**Background**
Hospitals and hotels want meals, medicines and parcels carried between floors and rooms without tying up staff. The buyer leases fleets of indoor delivery robots to them, and keeps the fleets running with its own technicians. The robot drives itself on wheels, carries goods in locked compartments, and talks to people through a touch display.

**Goals**
- Carry 30 kg as two separate deliveries of 15 kg. Each compartment takes a box of 300 x 200 x 200 mm, and the goods stand 300 to 700 mm above the floor.
- Drive at 1 m/s, climb 5 degree ramps and cross 10 mm steps.
- Stop within 0.6 m of the stop button being pressed, from top speed with full load on a dry floor. Stop on touching someone ahead.
- Run for 10 hours on a charge, and recharge within 6 hours.
- Turn the display by itself to people in front or behind, and tilt it up by 20 degrees. Its middle is 1.1 to 1.4 m high.

**Constraints**
- Turn on the spot between walls 800 mm apart, with the display in any position.
- Weigh at most 65 kg empty.
- Stay level when the middle of the display is pressed with 10 N from either side.
- Without power, stand on a 5 degree ramp, yet let one person push it away and take the goods out.
- Keep a litre of spilled drink off the electronics.
- Put the stop button 0.9 to 1.2 m high.
- Fit the installed docks: two contacts, 84 mm wide, 60 and 102 mm above the floor, with an infrared beacon midway; 29.4 V, 12 A.
- Let a technician change the battery or a drive wheel with compartments and display in place.
- 1,000 robots a year. The maker builds light machinery; its moulds open in one straight line, without sliding cores, and a small crew assembles with hand tools.

The designer's answer:

**What the floor and the people ask**

I allow 55 kg for the robot, so 85 kg loaded. A 5 degree ramp then pulls with 85 x 9.81 x sin 5 = 73 N, and a start at 0.5 m/s² adds 43 N. Stopping from 1 m/s in 0.33 m needs 1.5 m/s², or 128 N.

The hardest push from the front is the one that tips the robot. Loaded, its centre lies about 164 mm ahead of the rear castors' contact, so 834 N x 0.164 / 1.25 m = 110 N tips it backward. I size spine and neck for that.

**Six wheels that all stay down**

Two drive wheels on the base's centre line let it turn on the spot. With castors fixed ahead and behind, the drive wheels would hang in the air at the foot of a ramp. Sprung drive wheels cure that, but their grip doesn't grow with the load, while the stopping force does.

So each drive wheel shares a rocker with a front castor. Both rockers swing on one 16 mm stainless shaft, 70 mm ahead of the axles, and the body rests on that shaft and on two rear castors. About 340 N of the loaded robot's 834 N then lies on the tyres. A shaft nearer the axles would let the rear castors lift in a quick stop; one further away would take grip from the tyres. Rubber buffers end the swing at 4 and 6 degrees.

The rockers are milled from 30 mm aluminium bar. The axle's slot and the castor arm's seat are cut in one set-up, and one reamer cuts both bushes' seats.

**Driving, stopping and standing still**

Ramp and start together ask 116 N x 0.0825 m / 2 = 4.8 N m of each wheel, before rolling drag. A 6.5 inch hub motor gives 6 N m rated and 18 peak, and 1.2 m/s, with no gearbox or belt to house.

Each motor has a 4 N m brake that springs close. Together they hold 8 / 0.0825 = 97 N against the ramp's 73. A pull ring behind a soft rear flap lifts both by cable, so that one person can push a dead robot. It doesn't latch, so the brakes close when it is let go.

If power fails outright, the brakes have to stop the robot alone. From the motors' 1.2 m/s they would take 0.63 m, so the controller keeps to 1 m/s: 85 / (2 x 97) = 0.44 m. Even if a heavier base uses up the 65 kg, it is 95 / (2 x 97) = 0.49 m.

A safety edge round the front half stops the drive on touch. The robot can then only back off. Turned to the front, the display would reach up to 73 mm further forward than this edge, and it feels nothing. So the robot drives forward only with the display turned to the rear, though people ahead then see its back.

**Three storeys in a round base**

A round base, 500 mm across, has no corners to swing into a wall. A 5 mm steel bottom plate ties the chassis together. A 4 mm aluminium plate above it carries computer, boards and lidar, which looks out through a 12 mm slot. A 3 mm steel deck with two welded ribs carries spine and cabinet. All three are laser cut, and tapped posts join them.

**A spine at the front**

A post through the middle of the cabinet would be the straightest support, but no 300 mm box would fit beside it. Two 35 x 15 x 2 mm steel tubes at the front edge leave the cabinet whole. Under the 110 N push, 927 mm above their foot, they see less than 80 MPa. The frame is welded in a jig, and its holes for deck and covers are drilled afterwards, so that welding can't shift them. Its cables run up between the tubes.

**A display that faces both ways**

The neck pans by 180 degrees each way and tilts from 10 down to 25 up. Both axes use the same hollow-shaft servo, 2.3 N m rated and limited to 1 N m for people's fingers. Panning asks little: 1.1 kg at 0.1 m, at 10 rad/s², is 0.11 N m. A 40 mm bore bearing above the pan servo shares the push with the servo's own bearings; how much these still take is to be tested.

The screen's weight asks about 0.65 N m at the tilt axis. A torsion spring gives 0.7, so that the screen doesn't sink without power. Steel stops end the tilt. A slip ring, rather than a loop of cable, feeds the neck, so nothing twists and the neck unplugs as one module.

**Doors that never stand in the corridor**

Hinged doors would swing out into the passage. Instead, each compartment has a curved acrylic door that slides round inside the drum's wall. Open, it leaves about 350 x 250 mm. Three identical moulded rings carry the tracks, and floor and shelf are 4 mm aluminium plates, 280 mm apart.

A solenoid bolt locks each door, and the robot drives only with both bolts home. Without power, a pin through a 2.5 mm hole pushes the bolt back.

**Shells, and where a drink goes**

Vacuum-formed shells would need simpler tools, but can't carry screw bosses or tucked lips. At 1,000 a year I mould the shells in 3 mm ABS. They part at the sides, so that each half leaves its mould in a straight line; sideways holes are drilled in jigs. The cabinet's wall and doors are plain curves, so they are sheet, bent hot over a drum.

Under the cabinet lies a closed tray. Every hole in it has a dam at least 12 mm high, so on the level tray and mat together hold about 1.6 litres. On a 5 degree ramp the tray alone would hold less than a litre. The mat, 10 mm of fine-pored sponge, is there for that: 1,180 cm² x 1 cm, nine tenths of it pores, soak up 1.06 litres. It is taped down, and changed after a spill, once the cabinet is off.

**Ten hours, then the dock**

I reckon 75 W for electronics, relays and servos, and 60 W for motors and brakes during 40% of the time: 99 W. A 25.9 V, 45 Ah pack, nine tenths used, lasts 1,049 / 99 = 10.6 hours. It lies at the rear, against the spine's weight. With the electronics running, 9.5 A reach the pack: 4.3 hours, or about 5 with the taper. A diode on the power board keeps the contacts dead away from the dock.

**Building and servicing**

The base is built upward from the bottom plate, then takes the wired spine, the tray and the upper covers. Neck and cabinet are built on the bench. The neck plugs into the post. The skirts close the base, and the cabinet comes last: it swings in under the hood and is screwed down through its lower door. The battery slides out backward once the rear skirt and one strap are off. A drive wheel is unclamped from below and drops out.

**Check against the brief**

- Payload, boxes and goods height: met; the boxes pass the 350 x 250 mm openings, 15 kg sag the shelf by 2.1 mm at most, with 3 mm free over the door below, and the levels are 345 and 625 mm high.
- Speed: met, 1 m/s. Ramp: torque is met; grip is to be tested.
- 10 mm step: to be tested; it needs a grippy floor.
- Stop: 0.33 m by calculation, or 0.44 m on the brakes alone, to be tested. The tyres keep about 286 N, so they need a friction of 128 / 286 = 0.45; a wet floor will lengthen it.
- Stop on touch: met near the floor, missed above it. Spine and hood stand only 10 mm behind the safety edge, and feel nothing.
- Run time and charge: 10.6 and about 5 hours by calculation, to be tested. That is with a new pack: once it has lost 6% of its capacity, it misses the ten hours. A larger pack, or the age at which it is changed, is to be worked out.
- Display: met while the robot stands; its middle is 1,250 mm high. Whether it must also face people ahead on the move is to be asked of the buyer.
- Turning: met. The display's corner reaches 333 mm from the centre, so 667 mm is swept.
- Mass: met, 55 kg against 65.
- Pressing the display: met, but only to 21 N forward (45 kg, 52 mm behind the shaft, over 1,110 mm). Beyond that the body leans onto the nose buffers.
- Without power: standing is met, 97 N against 73, and so is unloading. Pushing it with one hand on the pull ring is to be tested.
- Spill: met on the level for everything under the tray, 1.6 litres against one, if the drink is spilled inside the cabinet. On a 5 degree ramp the mat has to hold the litre: 1.06 litres by calculation, to be tested, also with drink that runs down outside the cabinet and has to seep in under its lowest ring. For what lies above the tray (locks, lamps and the electronics in spine, hood and screen) it isn't shown; seals at the shelf's edge, the hood's openings and the screen's case are to be worked out. Stop button: met, 1,050 mm. Dock: met; the contacts are 84 mm wide, at 60 and 102 mm, with the infrared receiver at 81. Service: met, but for a drive wheel the robot has to be raised by about 140 mm.
- Making: straight-opening moulds are met, by the seams at the sides and the drilled holes. Assembly with hand tools is to be tried on a first robot.

Some weak spots remain. With only the shelf loaded, the rear castors come close to lifting in a quick stop. The stop button, on the hood's back, can't be seen from the front. Turned to the rear and fully down, the screen would clear the hood by only 2.5 mm, so the controller keeps it tilted up there.

The model that follows still lacks these changes, and all three hold up its release:

1. Set castors and rocker shaft further out, in a wider, heavier base, so that the rear castors stay down; its size, its turn between the walls and its tyres' grip are to be worked out. Empty, about 540 x (0.164 - 0.040) / 1.25 = 54 N at the display tips the robot backward once its castors, offset by 20 mm, have swung round in reverse, and 540 x 0.118 / 1.25 = 51 N or less tips it forward over the front castors; a fifth of its weight, 108 N, is usually asked.
2. Put a second stop button on the hood's front, in series with the first. Its switch reaches 34 mm in, but the steel plate that carries the neck lies 19 mm under the hood's face; the button's place, and the plate's opening and strength, are to be worked out.
3. Run a second safety edge up spine and hood. How it passes the camera and the hood's seam, how much of the spine's width it guards and where its leads run are to be worked out.

design.py (build123d, millimetres) builds the pieces and their assembly, and ends with product, the parts list, where each made piece names the folder of its shop programs. Its other words: bodies: what moves as one, the first standing still; joins: how the copies of a body hold; joints: a tree, each at 0 in the pose drawn; stops: copies that meet at the end of a range; couples: gears, screws, belts and cables; rolls: how it runs on the floor; springs: their two ends; cables: drawn only; order: each copy with the way it comes from, and how far; show: about six seconds of the product at work; along: threaded on before the wire is fixed; carries: the load of its use; yearly: how many are made in a year; spec: the ratings, loads, sizes and flows of such a product; drives: what moves each axis; tools: tool points with their payload. Part 1 of 5:

FILE: design.py
"""Indoor delivery robot: a round two-wheel base, a spine with a pan-and-tilt screen, and a drum cabinet with two doors."""

import functools
import math

from build123d import *


# The front is -y and the robot's left is +x. Angles round the body count from the front toward the left.

# ---------------------------------------------------------------- shells
BODY_R = 250
WALL = 3
DRAFT, LEAST_DRAFT = 1, 0.6
SHUT_OFF = 3  # lean of the edges along which a mould's halves shut on each other
CORNER_R, ROOT_R = WALL / 2, WALL / 4  # inside corners of the mouldings, between walls and at the roots of bosses
SEAM = 1
SIDE_SEAM_Y = 17  # it runs on through the rim, so that both halves leave their moulds
PRY_Z, PRY = 262, (5, 2)  # a notch for a blade in each side seam
SKIRT_Z = 27
SKIRT_CURL, CURL_ANGLE = 10, 55
BELT_Z = 297  # seam between the skirts and the rim
LAP_H = 5  # the skirts' lip, tucked up behind the rim
LAP_PLAY = 0.3
RIB_T = 1.8
SKIRT_RIB_X = (-190, -70, 70, 190)
SKIRT_RIB_DEPTH, SKIRT_RIB_Z = 6, (46, 222)
SKIRT_SCREW_R, RIM_SCREW_R = 231, 235.5
SKIRT_SCREW_ANGLES, RIM_SCREW_ANGLES = (-56, -6, 6, 56), (-56, -26, 26, 56)  # of the front halves
REAR_SCREW_ANGLES = (125, 160, 200, 235)
TAB_MARGIN = 7
SLOT_Z, SLOT_H, SLOT_ANGLE = 234, 12, 75  # lidar slot
BEVEL = 1  # round the lidar slot, and on the skirts' upper edge
LIP_DEPTH = 32  # the slot's black floor and roof
BUMPER_Z, BUMPER_H, BUMPER_T, BUMPER_ANGLE, BUMPER_ROUND = 53, 16, 10, 93, 5
BUMPER_LEAD_X, BUMPER_LEAD_D = 22, 6
SONAR_Z, SONAR_PITCH, SONAR_D = 144, 27, 18
FRONT_SONAR_ANGLES = (-30.5, 0, 30.5)
REAR_SONAR_ANGLES = (149.5, 210.5)
CONTACT_Z, CONTACT_L, CONTACT_H, CONTACT_PROUD = (60, 102), 84, 5, 1.5
REAR_BOSS_X, REAR_BOSS_Y, EAR_T = 50, 233, 4
TERMINAL_Y, TERMINAL_D, TERMINAL_T, TERMINAL_L, SLEEVE_D, SLEEVE_L = 236, 6.6, 0.8, 16, 4.9, 10.5  # M3 ring terminal on each contact
LOCK_WASHER = (6.2, 3.1, 0.8)  # DIN 127 B
SKIRT_SOCKET, SKIRT_SOCKET_Z, SKIRT_SOCKET_ANGLES = (16, 30, 12), 84, (5, 157)
DOCK_Z, DOCK_WINDOW, DOCK_LED_X, DOCK_LED_D = 81, (36, 7), 38, 6
EYE_Z, EYE_D = 141, 8
EYE_L = 12
FLAP_TOP, FLAP_W, FLAP_H, FLAP_PROUD = 288, 56, 70, 1.2
FLAP_LIP, FLAP_BARB, FLAP_SKIN, FLAP_TAB = 2, 1, 1.8, (16, 2.5, 5)
RIM_Z, RIM_ROUND, RIM_R = 350, 14, 237
SPINE_HALF = 93
FLARE = [(SPINE_HALF, 760), (95, 600), (99, 520), (105, 455), (115, 412), (131, 378), (152, 358), (190, RIM_Z)]
BACK_R = 224  # the spine's hollow back
BACK_CORNER_R = 1  # between its thinned wall and its flanges
CAMERA_Z, BEZEL, BEZEL_PROUD, WINDOW, WINDOW_T = 735, (84, 26), 1.5, (74, 16), 2
LENS_X, LENS_D = (-24, -6, 24), 9  # projector, colour and infrared lenses
BOSS_D, PILOT_D, BOSS_CLEAR_D, WELL_D, WELL_FLOOR = 7, 2.8, 3.8, 8, 2.5  # for 3.5 mm screws in plastic
SPINE_BOSS_X = 28
HOOD_Z = 871  # seam between spine and hood
VOICE_SLOT_W, VOICE_SLOT_H = 86, 6
KNEE_Z, KNEE_R, LEAN = 938, 110, 40
HOOD_HALF, HOOD_L, HOOD_CORNER, HOOD_CROWN, HOOD_ROUND = 92, 237, 45, 400, 12
HOOD_SPLIT, HOOD_T, HOOD_BACK_ROUND = 25, 34, 7
HOOD_BOSSES = [(-62, 50), (62, 50), (-55, 170), (55, 170)]  # across and up the slope
MIC_X, MIC_U, MIC_HOLE = 12, 40, 2
STOP_U, PLINTH_D, PLINTH_H = 203, 47, 10  # the stop button's seat on the hood's back
COLLAR_R, COLLAR_H = 47, 7
SPRUE_MARGIN, SPRUE_POCKET_D = 3, 5  # the mark of the hood's sprue lies this far above the post's opening, under a pocket in the collar
GATE_ROOM = 0.8  # over the mark of a trimmed gate
STRETCH = 0.975  # bore of a rubber sleeve, as a share of what it grips
TRAY_Z, TRAY_R, TRAY_LIP = 327, 222.5, 7
TRAY_SCREWS, TRAY_DAM = [(0, -110), (0, 160)], 12
TRAY_MAT = (196, 10)  # radius and thickness: it soaks up a litre, and stays below the dams' tops and the cabinet's screws
CHIMNEY_AT, CHIMNEY_D, CHIMNEY_TOP = (0, -192), 24, 349  # carries the cabinet's socket

# ---------------------------------------------------------------- chassis
BOTTOM_Z, BOTTOM_T, BOTTOM_R = SKIRT_Z + WALL, 5, 239
BOTTOM_TOP = BOTTOM_Z + BOTTOM_T
EDGE_BREAK = 0.3  # under the bottom plate's rim and its wheels' openings, where hands lift it
LIDAR_PLATE_Z, LIDAR_PLATE_T, LIDAR_PLATE_R = 200, 4, 224
BAY_Z = LIDAR_PLATE_Z + LIDAR_PLATE_T
DECK_Z, DECK_T, DECK_R = 314, 3, 243
DECK_TOP = DECK_Z + DECK_T
DECK_RIB, DECK_RIB_X, DECK_RIB_Y = (5, 400, 35), 62, -33  # under each upright
STAY_D, STAY_THREAD = 16, 16  # posts between the plates
PILLAR = (20, 30)  # flat bar of the rocker posts and battery posts
CHASSIS_POSTS = [(0, -208), (-184, -108), (184, -108), (-184, 108), (184, 108)]
DECK_POSTS = [(-84, -106), (84, -106), (-180, 80), (180, 80), (-110, 180), (110, 180)]  # behind the lidar's view
LIGHT_Z, LIGHT_W, LIGHT_H = BOTTOM_Z + 0.5, 6, 7  # round the bottom plate's edge
CLIFFS = [(0, -227), (-164, -156), (164, -156), (0, 214)]  # floor sensors
WHEEL_D, WHEEL_W, RIM_D, TRACK = 165, 45, 130, 376  # 6.5 inch hub motor
BRAKE_D, BRAKE_L = 84, 18
LEVER, LEVER_PIVOT_R, LEVER_EYE_R, LEVER_INSET = (12, 3), 34, 72, 4  # each brake's hand release, and the lug for its cable's sheath
BOWDEN_D, BOWDEN_CORE, BOWDEN_PITCH = 4, 1.5, 6
AXLE_Z = WHEEL_D / 2
AXLE_D, AXLE_FLATS, AXLE_END_X = 16, 14, 112
WHEEL_OPENING, AXLE_OPENING = (52, 174), (80, 100)  # a hub motor is unclamped from below and drops out
# Each hub motor shares a rocker with a front castor, so that all six wheels stay down and the tyres' grip grows with the load.
# The body rests on the rockers' shaft and the rear castors. Nearer the axle, the shaft would let these lift in a quick stop; further from it, the tyres would slip.
# A higher pivot would unload the braked tyres; a lower one would not help the front castors up a step.
PIVOT_Y, PIVOT_Z, PIVOT_D, ROCK = -70, 140, 16, (-4, 6)
CLAMP, CLAMP_PITCH, CLAMP_GAP = (28, 48, 6), 30, 0.5
CARRIER_X, CARRIER_T, CARRIER_H, CARRIER_ENDS, CARRIER_MITRE, CARRIER_STEP_Y = 130, 30, 100, (-172, 34), 27, -30
CARRIER_Z = AXLE_Z - AXLE_FLATS / 2 + CLAMP_GAP
CARRIER_TOP = CARRIER_Z + CARRIER_H
BUSH_OD, BUSH_L, BUSH_FLANGE, BUSH_T, BUSH_OVERSIZE = 18, 12, 24, 1, 0.08
SHAFT_PLAY, END_PLAY, END_WASHER = 0.05, 0.2, (22, 6.6, 2)  # DIN 440
BUFFER_D, BUFFER_H, BUFFER_STUD, BUFFER_THREAD = 20, 20, 10, 12
NOSE_BUFFER_D, NOSE_BUFFER_H = 25, 17  # flat and hard: the body rests on these when it leans forward off its rear castors
FRONT_CASTORS, REAR_CASTORS = [(66, -152), (-66, -152)], [(110, 130), (-110, 130)]  # as far out as they can swivel
CASTORS = FRONT_CASTORS + REAR_CASTORS
CASTOR_D, CASTOR_W, CASTOR_H, CASTOR_TRAIL = 75, 25, 100, 20
CASTOR_PLATE, CASTOR_HOLES, CASTOR_T, CASTOR_HUB, CASTOR_PIN, CASTOR_RACE, CASTOR_RACE_H = 60, 48, 2, 28, 6, 40, 8
CASTOR_OPENING, CASTOR_SWING = 126, (-5, 9)  # nearly 5 clear round the treads; the front ones are drawn out for the rockers' swing
BEAM_T = 6  # the plates that the castors hang from
BEAM_TOP = CASTOR_H + BEAM_T
CASTOR_PAD, CASTOR_ARM_HOLES, CASTOR_ARM_Y = 66, (16, 20), -142
BATTERY, BATTERY_Y = (220, 150, 85), 119  # at the rear, against the spine's weight; with its strap off it slides out backward
BATTERY_TRAY, TRAY_WINDOW = (292, 176, 60), (110, 90, 15)
CASTOR_POSTS = [(-42, 56), (42, 56), (-42, 182), (42, 182)]
BATTERY_POSTS = [(side * (BATTERY[0] / 2 + 2 + PILLAR[1] / 2), REAR_CASTORS[0][1]) for side in (1, -1)]  # they stand on the rear castors
BATTERY_PINS = [(x, BATTERY_Y - BATTERY[1] / 2 - 3) for x in (-65, 65)]
PIN_L, PIN_HOLE = 16, 5.97
MAT, MAT_CORNER = (216, 146, 2), 4  # keeps the tray's screws off the battery
BATTERY_Z = BEAM_TOP + MAT[2]
PAD, PAD_CORNER, PAD_X = (90, 18, 10), 3, 60
SIDE_PAD = (18, 70, 3)  # squeezed between the battery and its posts
PAD_FITTED = LIDAR_PLATE_Z - BATTERY_Z - BATTERY[2]
STRAP_T, STRAP_W, STRAP_SPAN, STRAP_L, STRAP_Z = 3, 20, 222, 274, 150
STRAP_Y = BATTERY_POSTS[0][1] + PILLAR[0] / 2
STRAP_H = BATTERY_Y + BATTERY[1] / 2 + PAD_FITTED - STRAP_Y
DRIVER_AT, DRIVER, DRIVER_EAR, DRIVER_HOLES = (0, -15), (96, 140, 30), (2, 11), (70, 128)  # on the bottom plate, which takes its heat

# ---------------------------------------------------------------- electronics bay
LIDAR_AT, LIDAR, LIDAR_HOLES = (0, -160), (77, 77, 39), (62, 62)
COMPUTER_AT, COMPUTER, COMPUTER_HOLES = (0, -44), (130, 96, 45), (110, 76)  # its sockets face left
ROUTER_AT, ROUTER, ROUTER_HOLES = (-153, -41), (84, 96, 24), (64, 76)  # its sockets face the rear
PLUG_ROOM = 55  # before each unit's sockets
WAY_AT, WAY, WAY_WALL = (0, 26), (250, 32), 1.5  # cable way through the lidar plate
STANDOFF_D, STANDOFF_L, BOARD_T, BOARD_MARGIN = 4.2, 12, 1.6, 5
BOARD_Z = LIDAR_PLATE_Z + STANDOFF_L
POWER_AT, POWER_BOARD = (-55, 106), (180, 112)
POWER_PROPS = [(-10, 29), (18, 7)]  # further standoffs, behind its plugs and fuses
FUSE_AT, FUSE_PEG = (-64, -24), 2.4  # the main fuse's holder
CONTROL_AT, CONTROL_BOARD = (100, 100), (120, 90)
POWER_PLUGS = {"battery": (-72, -40), "driver": (34, -40), "charge": (-83, 34), "front skirt": (12, 30), "main": (-71, 49), "driver inputs": (-56, 49), "stop": (-42, 49),
               "brakes": (-28, 49), "link": (3, 49), "neck": (40, 49), "router": (60, 49), "computer": (72, 49)}
CONTROL_PLUGS = {"driver": (-42, -38), "pack": (-29, -38), "cliffs": (-12, -38), "ring": (5, -38), "rear skirt": (24, -38),
                 "link": (-27, 38), "computer": (16, 38), "cabinet": (36, 38)}
PANEL_Y, PANEL_T, PANEL_W, PANEL_TOP, PANEL_FOOT, PANEL_HOLES = 210, 2.5, 80, 290, 24, (56, 15)  # switch bracket
STOP_D, STOP_HEAD, STOP_HEAD_H, STOP_RISE, STOP_TRAVEL = 16, 30, 14, 27, 4  # 16 mm emergency stop button
STOP_DISC = (45, STOP_D + 0.2, 0.5)  # its yellow ground
STOP_PANEL = 2  # the panel that its nut is drawn for
STOP_COLLAR, STOP_COLLAR_H, STOP_THREAD, STOP_NUT_H, STOP_DEEP, STOP_BLOCK, STOP_TAB = 20, 5, 9.5, 4, 28, (8.8, 17.8), (2.8, 0.5, 6)
MAIN_Z, RELEASE_Z = 236, 268  # main switch and brake release
MAIN_D, MAIN_BEZEL, MAIN_LIP, MAIN_DEEP, MAIN_BALL, MAIN_TIP, MAIN_TAB = 20, 23, 2, 14, 16.6, 10, (4.8, 0.8, 8)  # round rocker switch
RELEASE_D, RELEASE_L, RELEASE_FLANGE, RELEASE_NUT = 16, 20, (20, 2), (19, 4)  # the guide of the brakes' pull ring
RELEASE_STEM, RELEASE_SLIDER, RELEASE_RING, RELEASE_TRAVEL = 6, (12, 4), (27, 3.5), 8

# ---------------------------------------------------------------- spine frame
# The frame is welded in a jig, and the holes that place it and its covers are drilled afterwards.
FRAME_GAP = 3  # between the weldment and the mouldings round it
UPRIGHT, UPRIGHT_WALL, UPRIGHT_R, UPRIGHT_ANGLE, UPRIGHT_TOP = (35, 15), 2, 236, 15.5, 885  # as deep as the spine allows
UPRIGHT_ROOM = UPRIGHT_R - UPRIGHT[1] / 2 - FRAME_GAP
UPRIGHT_Z, UPRIGHT_PLAY = DECK_TOP + 2, 0.15  # they stand in notches of the foot, welded from above and from below
FOOT_T, FOOT_W, FOOT_BACK_Y = 6, 176, -135
FOOT_TOP = DECK_TOP + FOOT_T
FOOT_SCREWS = [(side * DECK_RIB_X + x, y) for side in (-1, 1) for x in (-14, 14) for y in (-203, -160)]
NOTCH_W, NOTCH_Y = 76, -215  # cable way through deck and foot
WEB_Y, WEB_W = -228, 89.8  # back face and width of the plates between the uprights
CROSSBAR_T, CROSSBAR_H, CROSSBAR_Z, CROSSBAR_BOSS, CAMERA_HOLES = 3, 60, (400, 570, CAMERA_Z), 22, 44
HEAD_T, HEAD_Z, HEAD_BOSS_Z, HEAD_DEPTH, HEAD_BEND_R = 6, 825, 848, 19, 14
HEAD_W, HEAD_FROM, HEAD_TO = 144, 36, 180  # the head plate's wings, up the slope
CROSSBAR_TIE, HEAD_TIE = (37, -20), (14, 32)  # holes for cable ties
CAMERA = (72, 18, 16)
SPEAKER_D, SPEAKER_H = 40, 5.5
MIC_D, MIC_H = 7, 3
ANTENNA, ANTENNA_AT = (50, 20, 1.5), (-53, 196)

# ---------------------------------------------------------------- neck and screen
POST_Y, POST_D, POST_TOP = -170, 76, 1145
POST_WALL, POST_HOLE_D, POST_HOLE_Z = 3, 18, 974
HOUSING_FLANGE, HOUSING_L, HOUSING_WEB, HOUSING_PLAY = 4, 34, 6, 0.5
HOUSING_SCREW_Z, HOUSING_SCREW_ANGLES = 1128, (75, 180, 285)
SERVO_D, SERVO_L, NOSE_D, NOSE_L, OUTPUT_D, OUTPUT_L, SERVO_BORE = 52, 23, 36, 16, 30, 2, 12
SERVO_PCD, OUTPUT_PCD, SERVO_SINK = 44, 22, 6
SLIP_D, SLIP_L, SLIP_FLANGE, SLIP_HOLES, SLIP_SOCKET = 22, 32, (42, 2.5), 32, (12, 16, 18)  # slip ring under the pan servo
PAN_BEARING = (40, 52, 7)
PAN_FLOAT = 0.3  # room under the pan bearing, which the servo's flange places
PAN_SERVO_Z = POST_TOP - HOUSING_L
PAN_SHAFT_Z = PAN_SERVO_Z + NOSE_L + OUTPUT_L
SHAFT_FLOOR, SHAFT_BORE, SHAFT_HEAD_H = 4, 30, 28
NECK_D, NECK_GAP, NECK_WALL = 62, 1, 2.5
NECK_BOSS_X, NECK_BOSS_Z, NECK_SCREW_Z = 15, 1192, 1160
KNUCKLE_Z, KNUCKLE_D, KNUCKLE_L = 1250, 72, 102
CHEEK_X, CHEEK_T, CHEEK_W, CHEEK_D, CHEEK_Z, CHEEK_SCREW_Z = 22, 3, 26, 56, 1148, (1154, 1167)
CAP_SPIGOT, CAP_SPIGOT_ARC = 4, 170  # the knuckle caps hold in the rear cover only, and come off with it
HUB_D, HUB_W, HUB_FLAT, HUB_WEB, HUB_BORE, HUB_WAY_X = 65, 42, 24.5, 5, 30, 6
HUB_FACE_X = -CHEEK_X - CHEEK_T + NOSE_L + OUTPUT_L
TILT_BEARING = (20, 32, 7)
ARM_D, ARM_REACH = 43, 84
ARM_BORE, ARM_SCREW_Z, ARM_SEAT, ARM_SINK_D, SCREEN_HOLES = 20, 15.5, 31, 9, (27, 15)
ARM_L = ARM_REACH - HUB_FLAT
ARM_WINDOW = (45, -28, 33)  # width, lower and upper edge
WINDOW_LAND_Y = -10.5  # the upper edge ends here, in a land of 1
# A steel pin in the hub runs in a slot of the axle cheek, whose ends stop the tilt. A torsion spring bears on it with 0.7 N m,
# a little more than the screen's weight asks, so that without power the screen does not sink toward the hood.
BALANCE_WIRE, BALANCE_R, BALANCE_TURNS, BALANCE_PITCH, BALANCE_LEG, BALANCE_WOUND = 2, 13, 6.5, 2.2, 19, 135
TILT_PIN_D, TILT_PIN_L, TILT_PIN_DEEP, TILT_PIN_AHEAD, TILT_PIN_HOLE, TILT_SLOT_W, ANCHOR_L = 5, 32, 10, 14.5, 4.97, 5.5, 10
ARBOR = (21, 19, 27, 1.5)  # barrel, length, flange and the flange's thickness
SCREEN, SCREEN_CORNER, SCREEN_ROUND = (160, 236, 18), 9, 7
CASE_WALL, CASE_PAD, GLASS_T, GLASS_RIM, GLASS_PLAY = 3, 4, 1.5, 1, 0.55
WEBCAM, WEBCAM_GAP = (66, 13, 16), 2
KEY_D, KEY_AT = 7, (-76, 11.5)  # the display's power key, in its right edge
PAN_RANGE, TILT_RANGE = (-180, 180), (-10, 25)

# ---------------------------------------------------------------- cabinet
DRUM_R, DRUM_ANGLE = 221, 105
RING_R, RING_H, RING_LEDGE_R = DRUM_R - WALL, 26, 188
GROOVE, RING_INNER_R = (210.5, 215), 208  # the doors' track
LEVEL = 280
RING_Z = [TRAY_Z + RING_H / 2 + k * LEVEL for k in range(3)]
LEDGE_ROUND = (GROOVE[0] - RING_INNER_R) / 2  # between a ring's ledge and its inner lips
PLATE_T, CEILING_T, PLATE_R = 4, 3, RING_INNER_R - LEDGE_ROUND
PLATE_Z = [z + WALL / 2 for z in RING_Z]
EDGE_W, EDGE_ANGLE = 14, 107
COLUMN_D, COLUMN_R, COLUMN_ANGLES = 12, 198, (-EDGE_ANGLE, -42, 42, EDGE_ANGLE)  # they pass through the rings, and bear on the plates
COLUMN_L = LEVEL - PLATE_T
CABINET_FEET = [(-110, -136), (110, -136), (-110, 95), (110, 95)]
LINER_R, LINER_T, LINER_H, LINER_ANGLE = RING_INNER_R - 0.1, 2, COLUMN_L - WALL - 2, 103
DOOR_R, DOOR_T, DOOR_FROM, DOOR_SWING = 213.7, 3, 99, 132
DOOR_PLAY = 3  # over a door; 15 kg sag the shelf by 0.8, or by 2.1 if they lie at its edge
LOCK, LOCK_R, LOCK_ANGLE, LOCK_HOLES = (22, 32, 18), 188, 240, 20  # under the plate above each door
BOLT_D, BOLT_L, BOLT_STROKE, BOLT_NOTCH = 6, 20, 5, (9, 9)  # it enters the door inside the track
UNLOCK_D = 2.5  # without power, a pin through this hole pushes the bolt back
PULL, PULL_ANGLE = (60, 7, 5), 114
FELT_D, FELT_T, FELT_ANGLE = 10, 6, 258  # squeezed by a quarter, it holds the door against its track's inner lip
WALL_SCREW_ANGLES, WALL_SCREW_Z, WALL_PILOT_D = (-85, -30, 30, 85), 7.5, 2.3
SCREW_BLOCK = (12, 11, 4)  # fills an idle track where a wall screw crosses it
DRUM_Z, DRUM_TOP = TRAY_Z + 0.5, RING_Z[2] + RING_H / 2
CAP_R, CAP_Z, CAP_SHOULDER, CAP_TOP_R, CAP_TOP, CAP_CROWN = 229, 886, 909, 171, 975, 2
CAP_ROUND, CAP_FOOT_ROUND = 4, 2
CAP_GAP = 5  # a flat on the bevel leaves this much under the hood
CAP_SCREW_R, CAP_SCREW_ANGLES = 202, (-150, -70, 70, 150)
LAMP_D, LAMP_H, LAMP_AT = 40, 8, (-165, 20)
SOCKET_D, SOCKET_L, SOCKET_FLANGE, SOCKET_NUT, PLUG_D, PLUG_L = 12, 12, (16, 2), (15, 3), 15, 38  # M12 connector
TRUNKING, TRUNKING_L = (16, 18, 1), (200, 245)
GROMMET_HOLE, GROMMET_BORE, GROMMET_OD, GROMMET_LIP = 12, 3.5, 16, 2  # it closes on its cable
DECK_GROMMET = (20, 28, 1)  # bore, head and lip; under the cabinet's socket

CORE = {3: 2.5, 4: 3.3, 5: 4.2, 6: 5}  # tap drills, ISO metric coarse
CLEAR = {3: 3.4, 4: 4.5, 5: 5.5, 6: 6.6}  # ISO 273
PITCH = {3: 0.5, 4: 0.7, 5: 0.8, 6: 1}
SUNK = 2.24  # head of ISO 10642, in diameters
LEAD_IN = 0.5
SEAT_PLAY = 0.03  # on the diameter of slip fits, such as the thin-section bearings' seats, which a press fit would distort

LOW = (Align.CENTER, Align.CENTER, Align.MIN)
HIGH = (Align.CENTER, Align.CENTER, Align.MAX)
FAR = 600


# ================================================================ helpers
def sin(angle):
    return math.sin(math.radians(angle))


def cos(angle):
    return math.cos(math.radians(angle))


def tan(angle):
    return math.tan(math.radians(angle))


def polar(r, angle, z=0):
    return (r * sin(angle), -r * cos(angle), z)


def radial(r, angle, z):
    """A plane on the body's side: z points outward and y up."""
    return Plane(polar(r, angle, z), x_dir=(cos(angle), sin(angle), 0), z_dir=polar(1, angle))


def front(y):
    """The plane at y that faces the front: its x and y are the body's x and z."""
    return Plane.XZ.offset(-y)


def rear(y):
    return Plane((0, y, 0), x_dir=(-1, 0, 0), z_dir=(0, 1, 0))


def grid(size, centre=(0, 0)):
    return [(centre[0] + i * size[0] / 2, centre[1] + k * size[1] / 2) for i in (-1, 1) for k in (-1, 1)]


def bolt_circle(d):
    return [polar(d / 2, 45 + 90 * k)[:2] for k in range(4)]


def board_holes(size, props=(), centre=(0, 0)):
    return [(centre[0] + x, centre[1] + y) for x, y in (*grid([side - 2 * BOARD_MARGIN for side in size]), *props)]


def turned(profile):
    """The solid that a list of (radius, z) sweeps about z."""
    with BuildPart() as body:
        with BuildSketch(Plane.XZ):
            with BuildLine():
                Polyline(*profile, close=True)
            make_face()
        revolve(axis=Axis.Z)
    return body.part


def sector(r0, r1, start, end, z0, z1):
    """A piece of a tube about the body's axis."""
    with BuildPart() as body:
        with BuildSketch(Plane((0, 0, 0), x_dir=polar(1, start), z_dir=polar(1, start - 90))):
            with Locations((r0, z0)):
                Rectangle(r1 - r0, z1 - z0, align=Align.MIN)
        revolve(axis=Axis.Z, revolution_arc=end - start)
    return body.part


def bent_strip(path, t, r):
    """The section of a bent sheet: path is its middle line, r the inside radius."""
    points = [Vector(p) for p in path]
    ways = [(b - a).normalized() for a, b in zip(points, points[1:])]
    pairs = list(zip([ways[0], *ways], [*ways, ways[-1]]))
    mitres = [Vector(-(a + b).Y, (a + b).X) * (t / 2 / (1 + a.dot(b))) for a, b in pairs]
    left, right = [p + m for p, m in zip(points, mitres)], [p - m for p, m in zip(points, mitres)]
    with BuildSketch() as strip:
        Polygon(*right, *left[::-1], align=None)
        for k in range(1, len(points) - 1):
            inner, outer = (left, right) if pairs[k][0].cross(pairs[k][1]).Z > 0 else (right, left)
            fillet(strip.vertices().sort_by_distance(inner[k])[0], r)
            fillet(strip.vertices().sort_by_distance(outer[k])[0], r + t)
    return strip.sketch


def hat_path(length, span, height, t):
    """Middle line of a hat section that stands on z = 0; span and height are clear sizes."""
    x, top = (span + t) / 2, height + t / 2
    return [(-length / 2, t / 2), (-x, t / 2), (-x, top), (x, top), (x, t / 2), (length / 2, t / 2)]


def tapped(d, depth):
    """A blind tapped hole from z = 0 downward, with three pitches of drilled hole under the thread."""
    core, floor = CORE[d] / 2, -depth - 3 * PITCH[d]
    return turned([(0, 0), (0, floor - 0.6 * core), (core, floor), (core, -depth), (d / 2, -depth), (d / 2, 0)])


def drilled(part, holes):
    """holes: (plane, diameter, depth); each plane lies on a hole's mouth and faces the drill."""
    with BuildPart() as piece:
        add(part)
        for plane, d, depth in holes:
            with Locations(plane.offset(1)):
                Cylinder(d / 2, depth + 1, align=HIGH, mode=Mode.SUBTRACT)
    return piece.part


def circle_about(body, centre):
    """The widest round edge of a body about that centre."""
    return max((e for e in body.edges().filter_by(GeomType.CIRCLE) if (e.arc_center - centre).length < 0.1), key=lambda e: e.radius)


def sunk_hole(d, head, depth):
    """A countersunk hole from z = 0 downward."""
    return turned([(0, 1), (0, -depth), (d / 2, -depth), (d / 2, (d - head) / 2), (head / 2, 0), (head / 2, 1)])


def boss(length, d=BOSS_D):
    """A moulded boss that widens from its tip at z = 0 up to its root."""
    return turned([(0, 0), (d / 2, 0), (d / 2 + length * tan(DRAFT), length), (0, length)])


def pilot(depth, d=PILOT_D):
    """A cored hole that narrows from its mouth at z = 0 up to its floor."""
    return turned([(0, -0.5), (d / 2 + 0.2, -0.5), (d / 2 + 0.2, 0), (d / 2, 0.5), (d / 2 - depth * tan(LEAST_DRAFT), depth), (0, depth)])


def well(depth):
    """The way for a screw through a cover whose seat lies at z = 0: its hole, and its head's well below."""
    r = WELL_D / 2
    return turned([(0, 1), (0, -depth), (r + depth * tan(DRAFT), -depth), (r, -WELL_FLOOR), (BOSS_CLEAR_D / 2, -WELL_FLOOR), (BOSS_CLEAR_D / 2, 1)])


# ================================================================ skin
SLOPE = Plane((0, -BODY_R, KNEE_Z), x_dir=(1, 0, 0), z_dir=(0, -cos(LEAN), sin(LEAN)))  # the hood's face: y runs up it
SPINE_BOSSES = [(side * SPINE_BOSS_X, z, t) for z, t in [*((z + CROSSBAR_BOSS, CROSSBAR_T) for z in CROSSBAR_Z), (HEAD_BOSS_Z, HEAD_T)] for side in (-1, 1)]
CURL_R = BODY_R - SKIRT_CURL * (1 - cos(CURL_ANGLE))
REAR_BOSSES = [(side * REAR_BOSS_X, z) for z in (*CONTACT_Z, DOCK_Z) for side in (-1, 1)]
FRONT_SKIRT_SCREWS, REAR_SKIRT_SCREWS = [[polar(SKIRT_SCREW_R, a) for a in angles] for angles in (SKIRT_SCREW_ANGLES, REAR_SCREW_ANGLES)]
FRONT_RIM_SCREWS, REAR_RIM_SCREWS = [[polar(RIM_SCREW_R, a) for a in angles] for angles in (RIM_SCREW_ANGLES, REAR_SCREW_ANGLES)]


def slope_z(y, depth=0):
    """Height, at y, of the plane that lies depth under the hood's face."""
    return KNEE_Z + ((y + BODY_R) * cos(LEAN) - depth) / sin(LEAN)


def barrel(r, z0, z1, is_front, draft=DRAFT):
    """The base's plan, extruded. The front shells run on straight past their widest line, for draft."""
    with BuildPart() as body:
        with BuildSketch(Plane.XY.offset(z0)):
            if is_front:
                x, y, _ = polar(r, 90 - draft)
                with BuildLine():
                    ThreePointArc((-x, y), (0, -r), (x, y))
                    Polyline((x, y), (x + (r - y) * tan(draft), r), (-x - (r - y) * tan(draft), r), (-x, y))
                make_face()
            else:
                Circle(r)
        extrude(amount=z1 - z0)
    return body.part


def side_seam(is_front):
    return front(SIDE_SEAM_Y - SEAM / 2) if is_front else rear(SIDE_SEAM_Y + SEAM / 2)


def skirt_body(inset, top, is_front):
    with BuildPart() as body:
        add(barrel(BODY_R - inset, SKIRT_Z - SKIRT_CURL * (1 - sin(CURL_ANGLE)) + inset, top, is_front))
        fillet(body.edges().group_by(Axis.Z)[0], SKIRT_CURL - inset)
    return body.part


def skirt_room(r, top, is_front):
    """The room inside a skirt's wall, which slopes in to r under the lip."""
    with BuildPart() as room:
        add(skirt_body(WALL, top, is_front))
        chamfer(room.edges().group_by(Axis.Z)[-1], BODY_R - WALL - r + 0.5)
        add(barrel(r, SLOT_Z, FAR, is_front))
    return room.part


def screw_tabs(screws, top, edge, r):
    """Drafted tabs that bear under a plate's edge at top; each runs out to r along its mould's pull."""
    def section(x, y, out):
        grow, reach = out * tan(LEAST_DRAFT), math.sqrt(edge**2 - (abs(x) - TAB_MARGIN) ** 2) - abs(y)
        with BuildSketch(front(y + out * math.copysign(1, y))) as outline:
            with Locations((x, top - WALL - grow)):
                Rectangle(2 * (TAB_MARGIN + grow), WALL + 2 * grow - (reach - 3) * tan(LEAST_DRAFT), align=(Align.CENTER, Align.MIN))
        return outline.sketch

    with BuildPart() as tabs:
        for x, y, _ in screws:
            loft([section(x, y, -TAB_MARGIN), section(x, y, 60)], ruled=True)
        Cylinder(r, FAR, align=LOW, mode=Mode.INTERSECT)
    return tabs.part


def skirt_shell(is_front):
    """Half a skirt: wall, curled foot with its tabs, lip and ribs."""
    top, lip = BELT_Z - SEAM / 2, BODY_R - WALL - LAP_PLAY
    with BuildPart() as ribs:
        with BuildSketch(Plane.XY.offset(SKIRT_RIB_Z[0])):
            with Locations(*[Location((x, math.sqrt(BODY_R**2 - x**2) * (-1 if is_front else 1)), 0 if is_front else 180) for x in SKIRT_RIB_X]):
                Trapezoid(RIB_T + 0.2, 20, 90 - DRAFT, align=(Align.CENTER, Align.MIN))
        extrude(amount=SKIRT_RIB_Z[1] - SKIRT_RIB_Z[0])
        Cylinder(BODY_R - WALL / 2, FAR, align=LOW, mode=Mode.INTERSECT)
        Cylinder(BODY_R - WALL - SKIRT_RIB_DEPTH, FAR, align=LOW, mode=Mode.SUBTRACT)
    with BuildPart() as shell:
        add(skirt_body(0, top, is_front))
        chamfer(shell.edges().group_by(Axis.Z)[-1], BEVEL)
        add(barrel(lip, top, top + LAP_H, is_front))
        add(skirt_room(lip - WALL + LAP_PLAY, top - 1, is_front), mode=Mode.SUBTRACT)
        add(barrel(CURL_R, 0, BUMPER_Z, is_front, SHUT_OFF), mode=Mode.SUBTRACT)
        add([ribs.part, screw_tabs(FRONT_SKIRT_SCREWS if is_front else REAR_SKIRT_SCREWS, BOTTOM_Z, BOTTOM_R, CURL_R + 0.3)])
        split(bisect_by=side_seam(is_front))
    return shell.part


def shell_screw_holes(screws, z):
    return [(Plane((x, y, z), z_dir=(0, 0, -1)), CLEAR[4], 2 * WALL) for x, y, _ in screws]


def sonar_holes(angles):
    return [(radial(BODY_R, a, SONAR_Z + k * SONAR_PITCH / 2), SONAR_D, 4 * WALL) for a in angles for k in (-1, 1)]


FRONT_SKIRT_HOLES = shell_screw_holes(FRONT_SKIRT_SCREWS, SKIRT_Z) + sonar_holes(FRONT_SONAR_ANGLES)
REAR_SKIRT_HOLES = shell_screw_holes(REAR_SKIRT_SCREWS, SKIRT_Z) + sonar_holes(REAR_SONAR_ANGLES)
SPINE_SHELL_HOLES = shell_screw_holes(FRONT_RIM_SCREWS, DECK_Z - WALL)
REAR_RIM_HOLES = shell_screw_holes(REAR_RIM_SCREWS, DECK_Z - WALL)


def lidar_slot():
    with BuildPart() as slot:
        with BuildSketch(Plane.YZ):
            with Locations((polar(BODY_R - WALL / 2, SLOT_ANGLE)[1] + SLOT_H / 2, SLOT_Z)):
                SlotOverall(2 * BODY_R, SLOT_H, align=(Align.MAX, Align.CENTER))
        extrude(amount=BODY_R + WALL, both=True)
    return slot.part


def make_slot_lip():
    return sector(BODY_R - WALL - LIP_DEPTH, BODY_R - WALL, -SLOT_ANGLE - 2, SLOT_ANGLE + 2, 0, WALL)


def make_front_skirt(holes=FRONT_SKIRT_HOLES):
    with BuildPart() as skirt:
        add(skirt_shell(True))
        add(lidar_slot(), mode=Mode.SUBTRACT)
        chamfer([e for e in skirt.edges(Select.LAST) if abs((e @ 0.5).Z - SLOT_Z) < SLOT_H and math.hypot((e @ 0.5).X, (e @ 0.5).Y) > BODY_R - 0.1], BEVEL)
        with Locations((0, SIDE_SEAM_Y, PRY_Z)):
            Box(FAR, *PRY, mode=Mode.SUBTRACT)
        with Locations(front(-BODY_R)):
            with Locations((BUMPER_LEAD_X, BUMPER_Z)):
                Cylinder(BUMPER_LEAD_D / 2, 4 * WALL, mode=Mode.SUBTRACT)
    return drilled(skirt.part, holes)


def shield(grow):
    """Outline of the rear flap, on a plane whose y is the body's z."""
    w = FLAP_W + 2 * grow
    with BuildSketch() as outline:
        with Locations((0, FLAP_TOP + grow)):
            Rectangle(w, FLAP_H + 2 * grow, align=(Align.CENTER, Align.MAX))
        fillet(outline.vertices().group_by(Axis.Y)[0], w / 2 - 2)
        fillet(outline.vertices().group_by(Axis.Y)[-1], 6 + grow)
    return outline.sketch


def make_rear_skirt(holes=REAR_SKIRT_HOLES):
    with BuildPart() as bosses:
        with Locations(rear(REAR_BOSS_Y)):
            with Locations(*REAR_BOSSES):
                add(boss(BODY_R - REAR_BOSS_Y, 6))
        Cylinder(BODY_R - WALL / 2, FAR, align=LOW, mode=Mode.INTERSECT)
    with BuildPart() as skirt:
        add(skirt_shell(False))
        add(bosses.part)
        with Locations((0, SIDE_SEAM_Y, PRY_Z)):
            Box(FAR, *PRY, mode=Mode.SUBTRACT)
        with Locations(rear(REAR_BOSS_Y)):
            with Locations(*REAR_BOSSES):
                add(pilot(9.5, 2.3), mode=Mode.SUBTRACT)
        with BuildSketch(rear(REAR_BOSS_Y)):
            add(shield(-FLAP_LIP))
            with Locations(*[(0, z) for z in CONTACT_Z]):
                Rectangle(CONTACT_L + 0.6, CONTACT_H + 0.6)
            with Locations((0, DOCK_Z)):
                SlotOverall(*DOCK_WINDOW)
                with GridLocations(2 * DOCK_LED_X, 0, 2, 1):
                    Circle(DOCK_LED_D / 2)
            with Locations((0, EYE_Z)):
                Circle(EYE_D / 2)
        extrude(amount=BODY_R, mode=Mode.SUBTRACT)
    return drilled(skirt.part, holes)


def shield_slab(grow, r0, r1):
    """The flap's outline, cut from the body's cylinder between two radii."""
    with BuildPart() as slab:
        with BuildSketch(rear(REAR_BOSS_Y)):
            add(shield(grow))
        extrude(amount=BODY_R)
        Cylinder(r1, FAR, align=LOW, mode=Mode.INTERSECT)
        Cylinder(r0, FAR, align=LOW, mode=Mode.SUBTRACT)
    return slab.part


def make_rear_flap():
    """A soft plug whose groove grips the skirt's wall. It is peeled out by its tab to reach main switch and brake release."""
    inside, face = BODY_R - WALL - 0.1, BODY_R + FLAP_PROUD
    with BuildPart() as flap:
        add([shield_slab(0, BODY_R, face), shield_slab(-FLAP_LIP - 0.1, inside, BODY_R), shield_slab(FLAP_BARB - FLAP_LIP, inside - FLAP_SKIN, inside)])
        add(shield_slab(-FLAP_LIP - WALL, REAR_BOSS_Y, face - FLAP_SKIN), mode=Mode.SUBTRACT)
        with BuildSketch(rear(BODY_R)):
            with Locations((0, FLAP_TOP - FLAP_LIP - WALL / 2)):
                SlotOverall(*FLAP_TAB[:2])
        extrude(amount=FLAP_PROUD + FLAP_TAB[2], taper=2 * DRAFT)
    return flap.part


def spine_side(inset, taper):
    """All that lies to the left of the spine and above the rim; inset moves the edge into the shell."""
    at = -math.sqrt(RIM_R**2 - SPINE_HALF**2)
    ends = ((0, -1), (1, 0))
    flare = Edge.make_spline([Vector(p) for p in FLARE], [Vector(way) for way in ends])
    edge = [flare @ (k / 24) + (flare % (k / 24)).cross(Vector(0, 0, inset)) for k in range(25)]
    with BuildSketch(front(at)) as outline:
        with BuildLine():
            Spline(*edge, tangents=ends)
            Polyline(edge[-1], (FAR, RIM_Z - inset), (FAR, 2 * FAR), (SPINE_HALF - inset, 2 * FAR), edge[0])
        make_face()
    way = Vector(tan(taper), 1, 0)
    with BuildPart() as side:
        extrude(outline.sketch.face().moved(Location(way * -50)), amount=FAR, dir=way)
    return side.part


@functools.cache
def spine_body(inset):
    """The spine and the front half of the rim as one solid, with its rounded edge."""
    r, cutter = BODY_R - inset, spine_side(inset, DRAFT)
    with BuildPart() as body:
        add(barrel(r, BELT_Z + SEAM / 2 - inset, HOOD_Z + 20, True))
        add([cutter, cutter.mirror(Plane.YZ)], mode=Mode.SUBTRACT)
        edge = [e for e in body.edges() if RIM_Z - inset - 0.1 < (e @ 0.5).Z < HOOD_Z and (e @ 0.5).Y < r - 1 and Vector((e @ 0.5).X, (e @ 0.5).Y).length > r - 0.1]
        fillet(edge, RIM_ROUND - inset)
    return body.part


def camera_slot(size, y):
    with BuildSketch(front(y)) as outline:
        with Locations((0, CAMERA_Z)):
            SlotOverall(*size)
    return outline.sketch

def make_spine_shell(holes=SPINE_SHELL_HOLES):
    face = -BODY_R - BEZEL_PROUD
    with BuildPart() as bezel:
        loft([camera_slot(BEZEL, face), camera_slot([side + 8 for side in BEZEL], face + 8)])
        Cylinder(BODY_R - WALL / 2, 2 * FAR, align=LOW, mode=Mode.SUBTRACT)
    with BuildPart() as bosses:
        for x, z, t in SPINE_BOSSES:
            with Locations(front(WEB_Y - t)):
                with Locations((x, z)):
                    add(boss(BODY_R + WEB_Y))
        Cylinder(BODY_R - WALL / 2, 2 * FAR, align=LOW, mode=Mode.INTERSECT)
    with BuildPart() as shell:
        add(spine_body(0))
        add(spine_body(WALL), mode=Mode.SUBTRACT)
        add(barrel(RIM_R, 0, 2 * FAR, True), mode=Mode.SUBTRACT)
        split(bisect_by=side_seam(True))
        split(bisect_by=Plane.XY.offset(HOOD_Z - SEAM / 2), keep=Keep.BOTTOM)
        add([screw_tabs(FRONT_RIM_SCREWS, DECK_Z, DECK_R, BODY_R - WALL / 2), bosses.part, bezel.part])
        for x, z, t in SPINE_BOSSES:
            with Locations(front(WEB_Y - t)):
                with Locations((x, z)):
                    add(pilot(12), mode=Mode.SUBTRACT)
        extrude(camera_slot(WINDOW, face + WINDOW_T), amount=WALL, mode=Mode.SUBTRACT)
        extrude(camera_slot([side - 4 for side in WINDOW], face), amount=-2 * WALL, mode=Mode.SUBTRACT)
        with BuildSketch(front(face + WINDOW_T + 1.5)):  # room for the depth camera
            with Locations((0, CAMERA_Z)):
                RectangleRounded(CAMERA[0] + 3, CAMERA[1] + 3, 7)
        extrude(amount=-3 * WALL, taper=-DRAFT, mode=Mode.SUBTRACT)
    return drilled(shell.part, holes)


def make_camera_window():
    with BuildPart() as window:
        with BuildSketch():
            SlotOverall(*[side - 0.4 for side in WINDOW])
            with Locations(*[(x, 0) for x in LENS_X]):
                Circle(LENS_D / 2, mode=Mode.SUBTRACT)
        extrude(amount=WINDOW_T)
    return window.part


def rim_body(inset):
    with BuildPart() as body:
        add(barrel(BODY_R - inset, BELT_Z + SEAM / 2 - inset, RIM_Z - inset, False))
        fillet(body.edges().group_by(Axis.Z)[-1], RIM_ROUND - inset)
    return body.part


def make_rear_rim(holes=REAR_RIM_HOLES):
    with BuildPart() as rim:
        add(rim_body(0))
        add(rim_body(WALL), mode=Mode.SUBTRACT)
        add(barrel(RIM_R, 0, FAR, False), mode=Mode.SUBTRACT)
        split(bisect_by=side_seam(False))
        add(screw_tabs(REAR_RIM_SCREWS, DECK_Z, DECK_R, BODY_R - WALL / 2))
    return drilled(rim.part, holes)


def back_body(r0, r1, inset):
    cutter = spine_side(inset, -DRAFT)
    with BuildPart() as body:
        add(sector(r0, r1, -60, 60, RIM_Z - inset + SEAM, HOOD_Z + 20))
        add([cutter, cutter.mirror(Plane.YZ)], mode=Mode.SUBTRACT)
    return body.part


def upright_room():
    """The back covers are thinned where the uprights run."""
    with BuildPart() as room:
        with Locations(*[radial(UPRIGHT_ROOM, side * UPRIGHT_ANGLE, FAR) for side in (-1, 1)]):
            Box(2 * math.sqrt((BACK_R + WALL) ** 2 - UPRIGHT_ROOM**2) + 1, 2 * FAR, WALL, align=LOW)
    return room.part


def back_ends():
    """All that lies between the two ends of the spine back's flared foot."""
    half = FLARE[-2][0]
    with BuildPart() as room:
        with BuildSketch():
            with Locations((0, -BODY_R)):
                Trapezoid(2 * (half + (BODY_R - math.sqrt(RIM_R**2 - half**2)) * tan(SHUT_OFF)), BODY_R, 90 - SHUT_OFF, align=(Align.CENTER, Align.MIN))
        extrude(amount=2 * FAR)
    return room.part


def make_spine_back():
    with BuildPart() as bosses:
        with Locations(rear(WEB_Y)):
            with Locations(*[(x, z) for x, z, _ in SPINE_BOSSES]):
                add(boss(10, WELL_D + 4))
        Cylinder(BACK_R + WALL / 2, 2 * FAR, align=LOW, mode=Mode.SUBTRACT)
    with BuildPart() as back:
        add(back_body(BACK_R, RIM_R - SEAM / 2, SEAM / 2))
        add(back_body(BACK_R + WALL, BODY_R, SEAM / 2 + WALL), mode=Mode.SUBTRACT)
        split(bisect_by=Plane.XY.offset(HOOD_Z - SEAM / 2), keep=Keep.BOTTOM)
        add(back_ends(), mode=Mode.INTERSECT)
        sides = [back.faces().sort_by_distance((0, -r, CAMERA_Z))[0] for r in (BACK_R, BACK_R + WALL)]
        fillet([e for side in sides for e in side.edges() if FLARE[-2][1] < (e @ 0.5).Z < HOOD_Z - SEAM], BACK_CORNER_R)
        add(upright_room(), mode=Mode.SUBTRACT)
        add(bosses.part)
        with Locations(front(WEB_Y)):
            with Locations(*[(x, z) for x, z, _ in SPINE_BOSSES]):
                add(well(10), mode=Mode.SUBTRACT)
    return back.part


def hood_section(s, inset):
    """The hood's section at s along its middle line, which is 0 halfway round the knee."""
    bend, reach = math.radians(LEAN) * KNEE_R, KNEE_R * tan(LEAN / 2)
    part = min(max(s / bend + 0.5, 0), 1)
    lean, beyond = LEAN * part, s - (part - 0.5) * bend
    y = -BODY_R + KNEE_R * (1 - cos(lean)) + beyond * sin(lean)
    z = KNEE_Z - reach + KNEE_R * sin(lean) + beyond * cos(lean)
    crown, half = 1 / (1 / BODY_R + (1 / HOOD_CROWN - 1 / BODY_R) * part**2 * (3 - 2 * part)) - inset, SPINE_HALF + 12
    sag = inset + crown - math.sqrt(crown**2 - half**2)
    with BuildSketch(Plane((0, y, z), x_dir=(1, 0, 0), z_dir=(0, -sin(lean), -cos(lean)))) as section:
        with BuildLine():
            ThreePointArc((-half, -sag), (0, -inset), (half, -sag))
            Polyline((half, -sag), (half, -60 - inset), (-half, -60 - inset), (-half, -sag))
        make_face()
    return section.sketch


@functools.cache
def hood_face(inset):
    with BuildPart() as body:
        loft([hood_section(s, inset) for s in range(-120 - 20 * bool(inset), HOOD_L + 50, 20)])
    return body.part


def hood_outline(inset, taper):
    """The hood's outline as a prism square to its face, true to size at the seam with its back."""
    def at(w):
        grow = -inset - (w + HOOD_SPLIT) * tan(taper)
        with BuildSketch(SLOPE.offset(w)) as outline:
            with Locations((0, HOOD_L + grow)):
                Rectangle(2 * (HOOD_HALF + grow), 2 * HOOD_L, align=(Align.CENTER, Align.MAX))
            fillet(outline.vertices().group_by(Axis.Y)[-1], HOOD_CORNER + grow)
        return outline.sketch

    with BuildPart() as prism:
        loft([at(-140), at(20)], ruled=True)
    return prism.part


def hood_rear_side(shift):
    """All that lies behind the seam between the hood and its back, moved back by shift."""
    y, depth = -math.sqrt(RIM_R**2 - (SPINE_HALF - WALL / 2) ** 2) + shift, HOOD_SPLIT + shift
    with BuildPart() as side:
        with BuildSketch(Plane.YZ) as profile:
            Polygon((y, FAR), (FAR, FAR), (FAR, slope_z(FAR, depth)), (y, slope_z(y, depth)), align=None)
            fillet(profile.vertices().sort_by_distance((y, slope_z(y, depth)))[0], KNEE_R - HOOD_T - shift)
        extrude(amount=BODY_R, both=True)
    return side.part


@functools.cache
def hood_body(inset):
    with BuildPart() as body:
        add(hood_face(inset))
        add(hood_outline(inset, DRAFT), mode=Mode.INTERSECT)
        face = body.faces().sort_by_distance(SLOPE.from_local_coords((0, HOOD_L / 2, 0)))[0]
        fillet([e for e in face.edges() if (e @ 0.5).Z > HOOD_Z], HOOD_ROUND - inset)
    return body.part


def voice_slot():
    with BuildPart() as slot:
        with BuildSketch(front(WEB_Y)):
            with Locations((0, HOOD_Z + (SEAM + VOICE_SLOT_H) / 2 - 1)):
                Trapezoid(VOICE_SLOT_W + 2, VOICE_SLOT_H + 1, 50)
        extrude(amount=BODY_R)
    return slot.part


POST_U = SLOPE.to_local_coords(Vector(0, POST_Y, slope_z(POST_Y, WALL / 2))).Y
POST_OPENING = (POST_D / 2 + 1.5, POST_D / 2 / sin(LEAN) + 4)
HOOD_SPRUE = Plane(SLOPE.from_local_coords((0, POST_U + POST_OPENING[1] + SPRUE_MARGIN, 0)), SLOPE.x_dir, SLOPE.z_dir)


def make_hood():
    with BuildPart() as bosses:
        with Locations(SLOPE.offset(-HEAD_DEPTH)):
            with Locations(*HOOD_BOSSES):
                add(boss(HEAD_DEPTH - 6))
    with BuildPart() as hood:
        add(hood_body(0))
        split(bisect_by=Plane.XY.offset(HOOD_Z + SEAM / 2))
        add(hood_rear_side(0), mode=Mode.SUBTRACT)
        add(hood_body(WALL), mode=Mode.SUBTRACT)
        add(bosses.part)
        with Locations(SLOPE.offset(-HEAD_DEPTH)):
            with Locations(*HOOD_BOSSES):
                add(pilot(11), mode=Mode.SUBTRACT)
        with BuildSketch(SLOPE.offset(1)):
            with Locations((0, POST_U)):
                Ellipse(*POST_OPENING)
            with Locations((-MIC_X, MIC_U), (MIC_X, MIC_U)):
                Circle(MIC_HOLE / 2)
        extrude(amount=-HEAD_DEPTH / 2, mode=Mode.SUBTRACT)
        add(voice_slot(), mode=Mode.SUBTRACT)
    return hood.part


def hood_back_body(inset):
    with BuildPart() as slab:
        add(hood_outline(inset + SEAM / 2, -DRAFT))
        split(bisect_by=SLOPE.offset(inset - HOOD_T))
        seat = slab.faces().sort_by(Axis(SLOPE.origin, SLOPE.z_dir))[0]
        fillet([e for e in seat.edges() if (e @ 0.5).Z > HOOD_Z], HOOD_BACK_ROUND - inset)
    with BuildPart() as body:
        add(hood_outline(inset + SEAM / 2, -DRAFT))
        Cylinder(BACK_R + inset, 3 * FAR, align=LOW, rotation=(0, 0, 90), mode=Mode.SUBTRACT)
        if inset:
            fillet([e for e in body.faces().filter_by(GeomType.CYLINDER).edges() if abs((e @ 0.5).X) > HEAD_W / 2], BACK_CORNER_R)
        add([slab.part, plinth(inset)])
        fillet(circle_about(body, PLINTH.offset(-PLINTH_H - inset).origin), CORNER_R + inset)
        if inset:
            fillet(circle_about(body, PLINTH.offset(-inset).origin), CORNER_R)
    return body.part


def hood_back_side():
    """All that lies behind the seam with the hood; in the middle the hollow back reaches further forward."""
    with BuildPart() as side:
        add(hood_rear_side(SEAM / 2))
        with BuildSketch(Plane.XY.offset(FAR)):
            y, wide = WEB_Y + SEAM / 2, HEAD_W / 2 + BODY_R * tan(2 * SHUT_OFF)
            Polygon((-HEAD_W / 2, y), (HEAD_W / 2, y), (wide, y + BODY_R), (-wide, y + BODY_R), align=None)
        extrude(amount=slope_z(-BACK_R, HOOD_T - WALL) + 15 - FAR)
    return side.part


PLINTH = Plane(SLOPE.from_local_coords((0, STOP_U, -HOOD_T - PLINTH_H)), SLOPE.x_dir, -SLOPE.z_dir)


def plinth(inset):
    """The stop button's seat, from its face down into the hood's back."""
    r, depth = PLINTH_D / 2 - inset, PLINTH_H + inset + 1
    return turned([(0, -inset), (r, -inset), (r + (depth - inset) * tan(5 * DRAFT), -depth), (0, -depth)]).moved(Location(PLINTH))


def make_hood_back():
    seat = SLOPE.offset(-HEAD_DEPTH - HEAD_T)
    with BuildPart() as back:
        add(hood_back_body(0))
        add(hood_back_body(WALL), mode=Mode.SUBTRACT)
        add(hood_back_side(), mode=Mode.INTERSECT)
        split(bisect_by=Plane.XY.offset(HOOD_Z + SEAM / 2))
        add(upright_room(), mode=Mode.SUBTRACT)
        with Locations(PLINTH):
            Cylinder(STOP_DISC[1] / 2, WALL, align=HIGH, mode=Mode.SUBTRACT)
        with Locations(seat):
            with Locations(*HOOD_BOSSES):
                add(boss(HOOD_T - HEAD_DEPTH - HEAD_T - WALL / 2, WELL_D + 4), rotation=(180, 0, 0))
                add(well(HOOD_T / 2), mode=Mode.SUBTRACT)
        fillet([circle_about(back, SLOPE.from_local_coords((x, u, WALL - HOOD_T))) for x, u in HOOD_BOSSES], ROOT_R)
    return back.part


def make_collar():
    """A rubber ring round the post's foot; it lies on the hood and covers its opening."""
    def ring(r, lift):
        with BuildSketch(Plane((0, POST_Y, slope_z(POST_Y) + lift), SLOPE.x_dir, SLOPE.z_dir)) as outline:
            Ellipse(r, r / sin(LEAN))
        return outline.sketch

    with BuildPart() as collar:
        loft([ring(COLLAR_R + 0.5, -COLLAR_H), ring(COLLAR_R - 1.5, COLLAR_H / 3), ring(POST_D / 2 + 2, COLLAR_H)])
        add(hood_face(0), mode=Mode.SUBTRACT)
        with Locations(HOOD_SPRUE):
            Cone(SPRUE_POCKET_D / 2 + GATE_ROOM, SPRUE_POCKET_D / 2 - GATE_ROOM, 2 * GATE_ROOM, mode=Mode.SUBTRACT)
        with Locations((0, POST_Y, KNEE_Z)):
            Cylinder(STRETCH * POST_D / 2, FAR, mode=Mode.SUBTRACT)
    return collar.part


TRAY_EDGE = (RIM_R - 0.7, RIM_Z - 2)
TRAY_KNEE = (TRAY_R + 1, TRAY_EDGE[1] - TRAY_LIP)
DAM_TOP, DAM_T = TRAY_Z + TRAY_DAM, 2


def tray_cup(bore, floor):
    """A dam that stands on the deck at z = 0; floor: its thickness under a screw's head."""
    r, h = bore / 2, DAM_TOP - DECK_TOP
    waist, slant = TRAY_Z - WALL / 2 - DECK_TOP, h * tan(LEAST_DRAFT)
    inside = [(r, floor), (CLEAR[4] / 2, floor), (CLEAR[4] / 2, 0)] if floor else [(r, 0)]
    return turned([(r + DAM_T, 0), (r + DAM_T + slant, waist), (r + DAM_T, h), (r + slant, h), *inside])


def chimney(inset):
    r, low = CHIMNEY_D / 2 - inset, TRAY_Z - WALL - inset
    return turned([(0, low), (r + (CHIMNEY_TOP - low) * tan(LEAST_DRAFT), low), (r, CHIMNEY_TOP - inset), (0, CHIMNEY_TOP - inset)]).moved(Pos(*CHIMNEY_AT))


TRAY_CUPS = [(CABINET_FEET, STAY_D + 1.5, 0), (TRAY_SCREWS, WELL_D + 1, WELL_FLOOR)]


def make_deck_tray():
    """A closed basin, screwed to the deck; it stays there when the cabinet is taken off."""
    (lip, top), knee = TRAY_EDGE, TRAY_KNEE
    corner, heel, throat = (TRAY_R, TRAY_Z), (TRAY_R + WALL, TRAY_Z - WALL), (knee[0] + WALL, knee[1] - 2)
    with BuildPart() as tray:
        with BuildSketch(Plane.XZ) as profile:
            Polygon((0, TRAY_Z), (0, TRAY_Z - WALL), heel, throat, (lip, top - WALL - 0.5), (lip - 0.04, top), knee, corner, align=None)
            for at, r in ((corner, CORNER_R), (heel, CORNER_R + WALL), (throat, CORNER_R)):
                fillet(profile.vertices().sort_by_distance(at)[0], r)
        revolve(axis=Axis.Z)
        with BuildPart(mode=Mode.SUBTRACT):  # the uprights pass here
            Box(FOOT_W, FAR, FAR, align=(Align.CENTER, Align.MAX, Align.MIN))
            Cylinder(UPRIGHT_ROOM, FAR, align=LOW, mode=Mode.SUBTRACT)
        for places, bore, floor in TRAY_CUPS:
            with Locations(*[(*p, DECK_TOP) for p in places]):
                Cylinder((bore + DAM_T) / 2, FAR, mode=Mode.SUBTRACT)
                add(tray_cup(bore, floor))
        add(chimney(0))
        floors = tray.faces().filter_by(Plane.XY).sort_by(SortBy.AREA)[-2:]
        fillet([e for floor in floors for root in floor.inner_wires() for e in root.edges()], ROOT_R)
        add(chimney(WALL), mode=Mode.SUBTRACT)
        with Locations((*CHIMNEY_AT, CHIMNEY_TOP)):
            Cylinder(SOCKET_D / 2 + 0.1, WALL, align=HIGH, mode=Mode.SUBTRACT)
    return tray.part


def make_tray_mat():
    """Holds a spilled drink when the robot stands on a ramp; the tray's dams and chimney pass through it."""
    with BuildPart() as mat:
        with BuildSketch():
            Circle(TRAY_MAT[0])
            for places, bore, _ in TRAY_CUPS:
                add(circles(places, bore + 2 * DAM_T + 3), mode=Mode.SUBTRACT)
            SlotCenterPoint((0, -BODY_R), CHIMNEY_AT, CHIMNEY_D + 3, mode=Mode.SUBTRACT)
        extrude(amount=TRAY_MAT[1])
    return mat.part


# ================================================================ cabinet
DOOR_TO = 360 - DOOR_FROM
DOOR_H = LEVEL - WALL - DOOR_PLAY
RING_SCREW_ANGLES = (*WALL_SCREW_ANGLES, -EDGE_ANGLE, EDGE_ANGLE)
DRUM_SCREW_Z = (RING_Z[0] - WALL_SCREW_Z, RING_Z[2] + WALL_SCREW_Z)
RING_HOLES = [(radial(RING_R, a, side * WALL_SCREW_Z), WALL_PILOT_D, RING_R + 1 - RING_INNER_R) for a in RING_SCREW_ANGLES for side in (-1, 1)]
BOLT_Z = WALL / 2 - LOCK[2] / 2
RING_HOLES += [(radial(-RING_INNER_R, LOCK_ANGLE - 180, BOLT_Z), BOLT_D + 1, GROOVE[0] + 1 - RING_INNER_R), (radial(RING_R, LOCK_ANGLE, BOLT_Z), UNLOCK_D, RING_R + 1.5 - GROOVE[1])]
CAP_HOLES = [(radial(CAP_R, LOCK_ANGLE, RING_Z[2] + BOLT_Z), UNLOCK_D, 2 * WALL)]
CEILING_TOP = PLATE_Z[2] + CEILING_T
COLUMNS = [polar(COLUMN_R, a) for a in COLUMN_ANGLES]
RING_SCREWS = [polar(CAP_SCREW_R, a) for a in CAP_SCREW_ANGLES]
LOCK_SCREWS = [polar(LOCK_R + side * LOCK_HOLES / 2, LOCK_ANGLE) for side in (-1, 1)]
FOOT_HOLE = 5.8  # ISO 273, coarse


def circles(places, d):
    with BuildSketch() as pattern:
        with Locations(*places):
            Circle(d / 2)
    return pattern.sketch
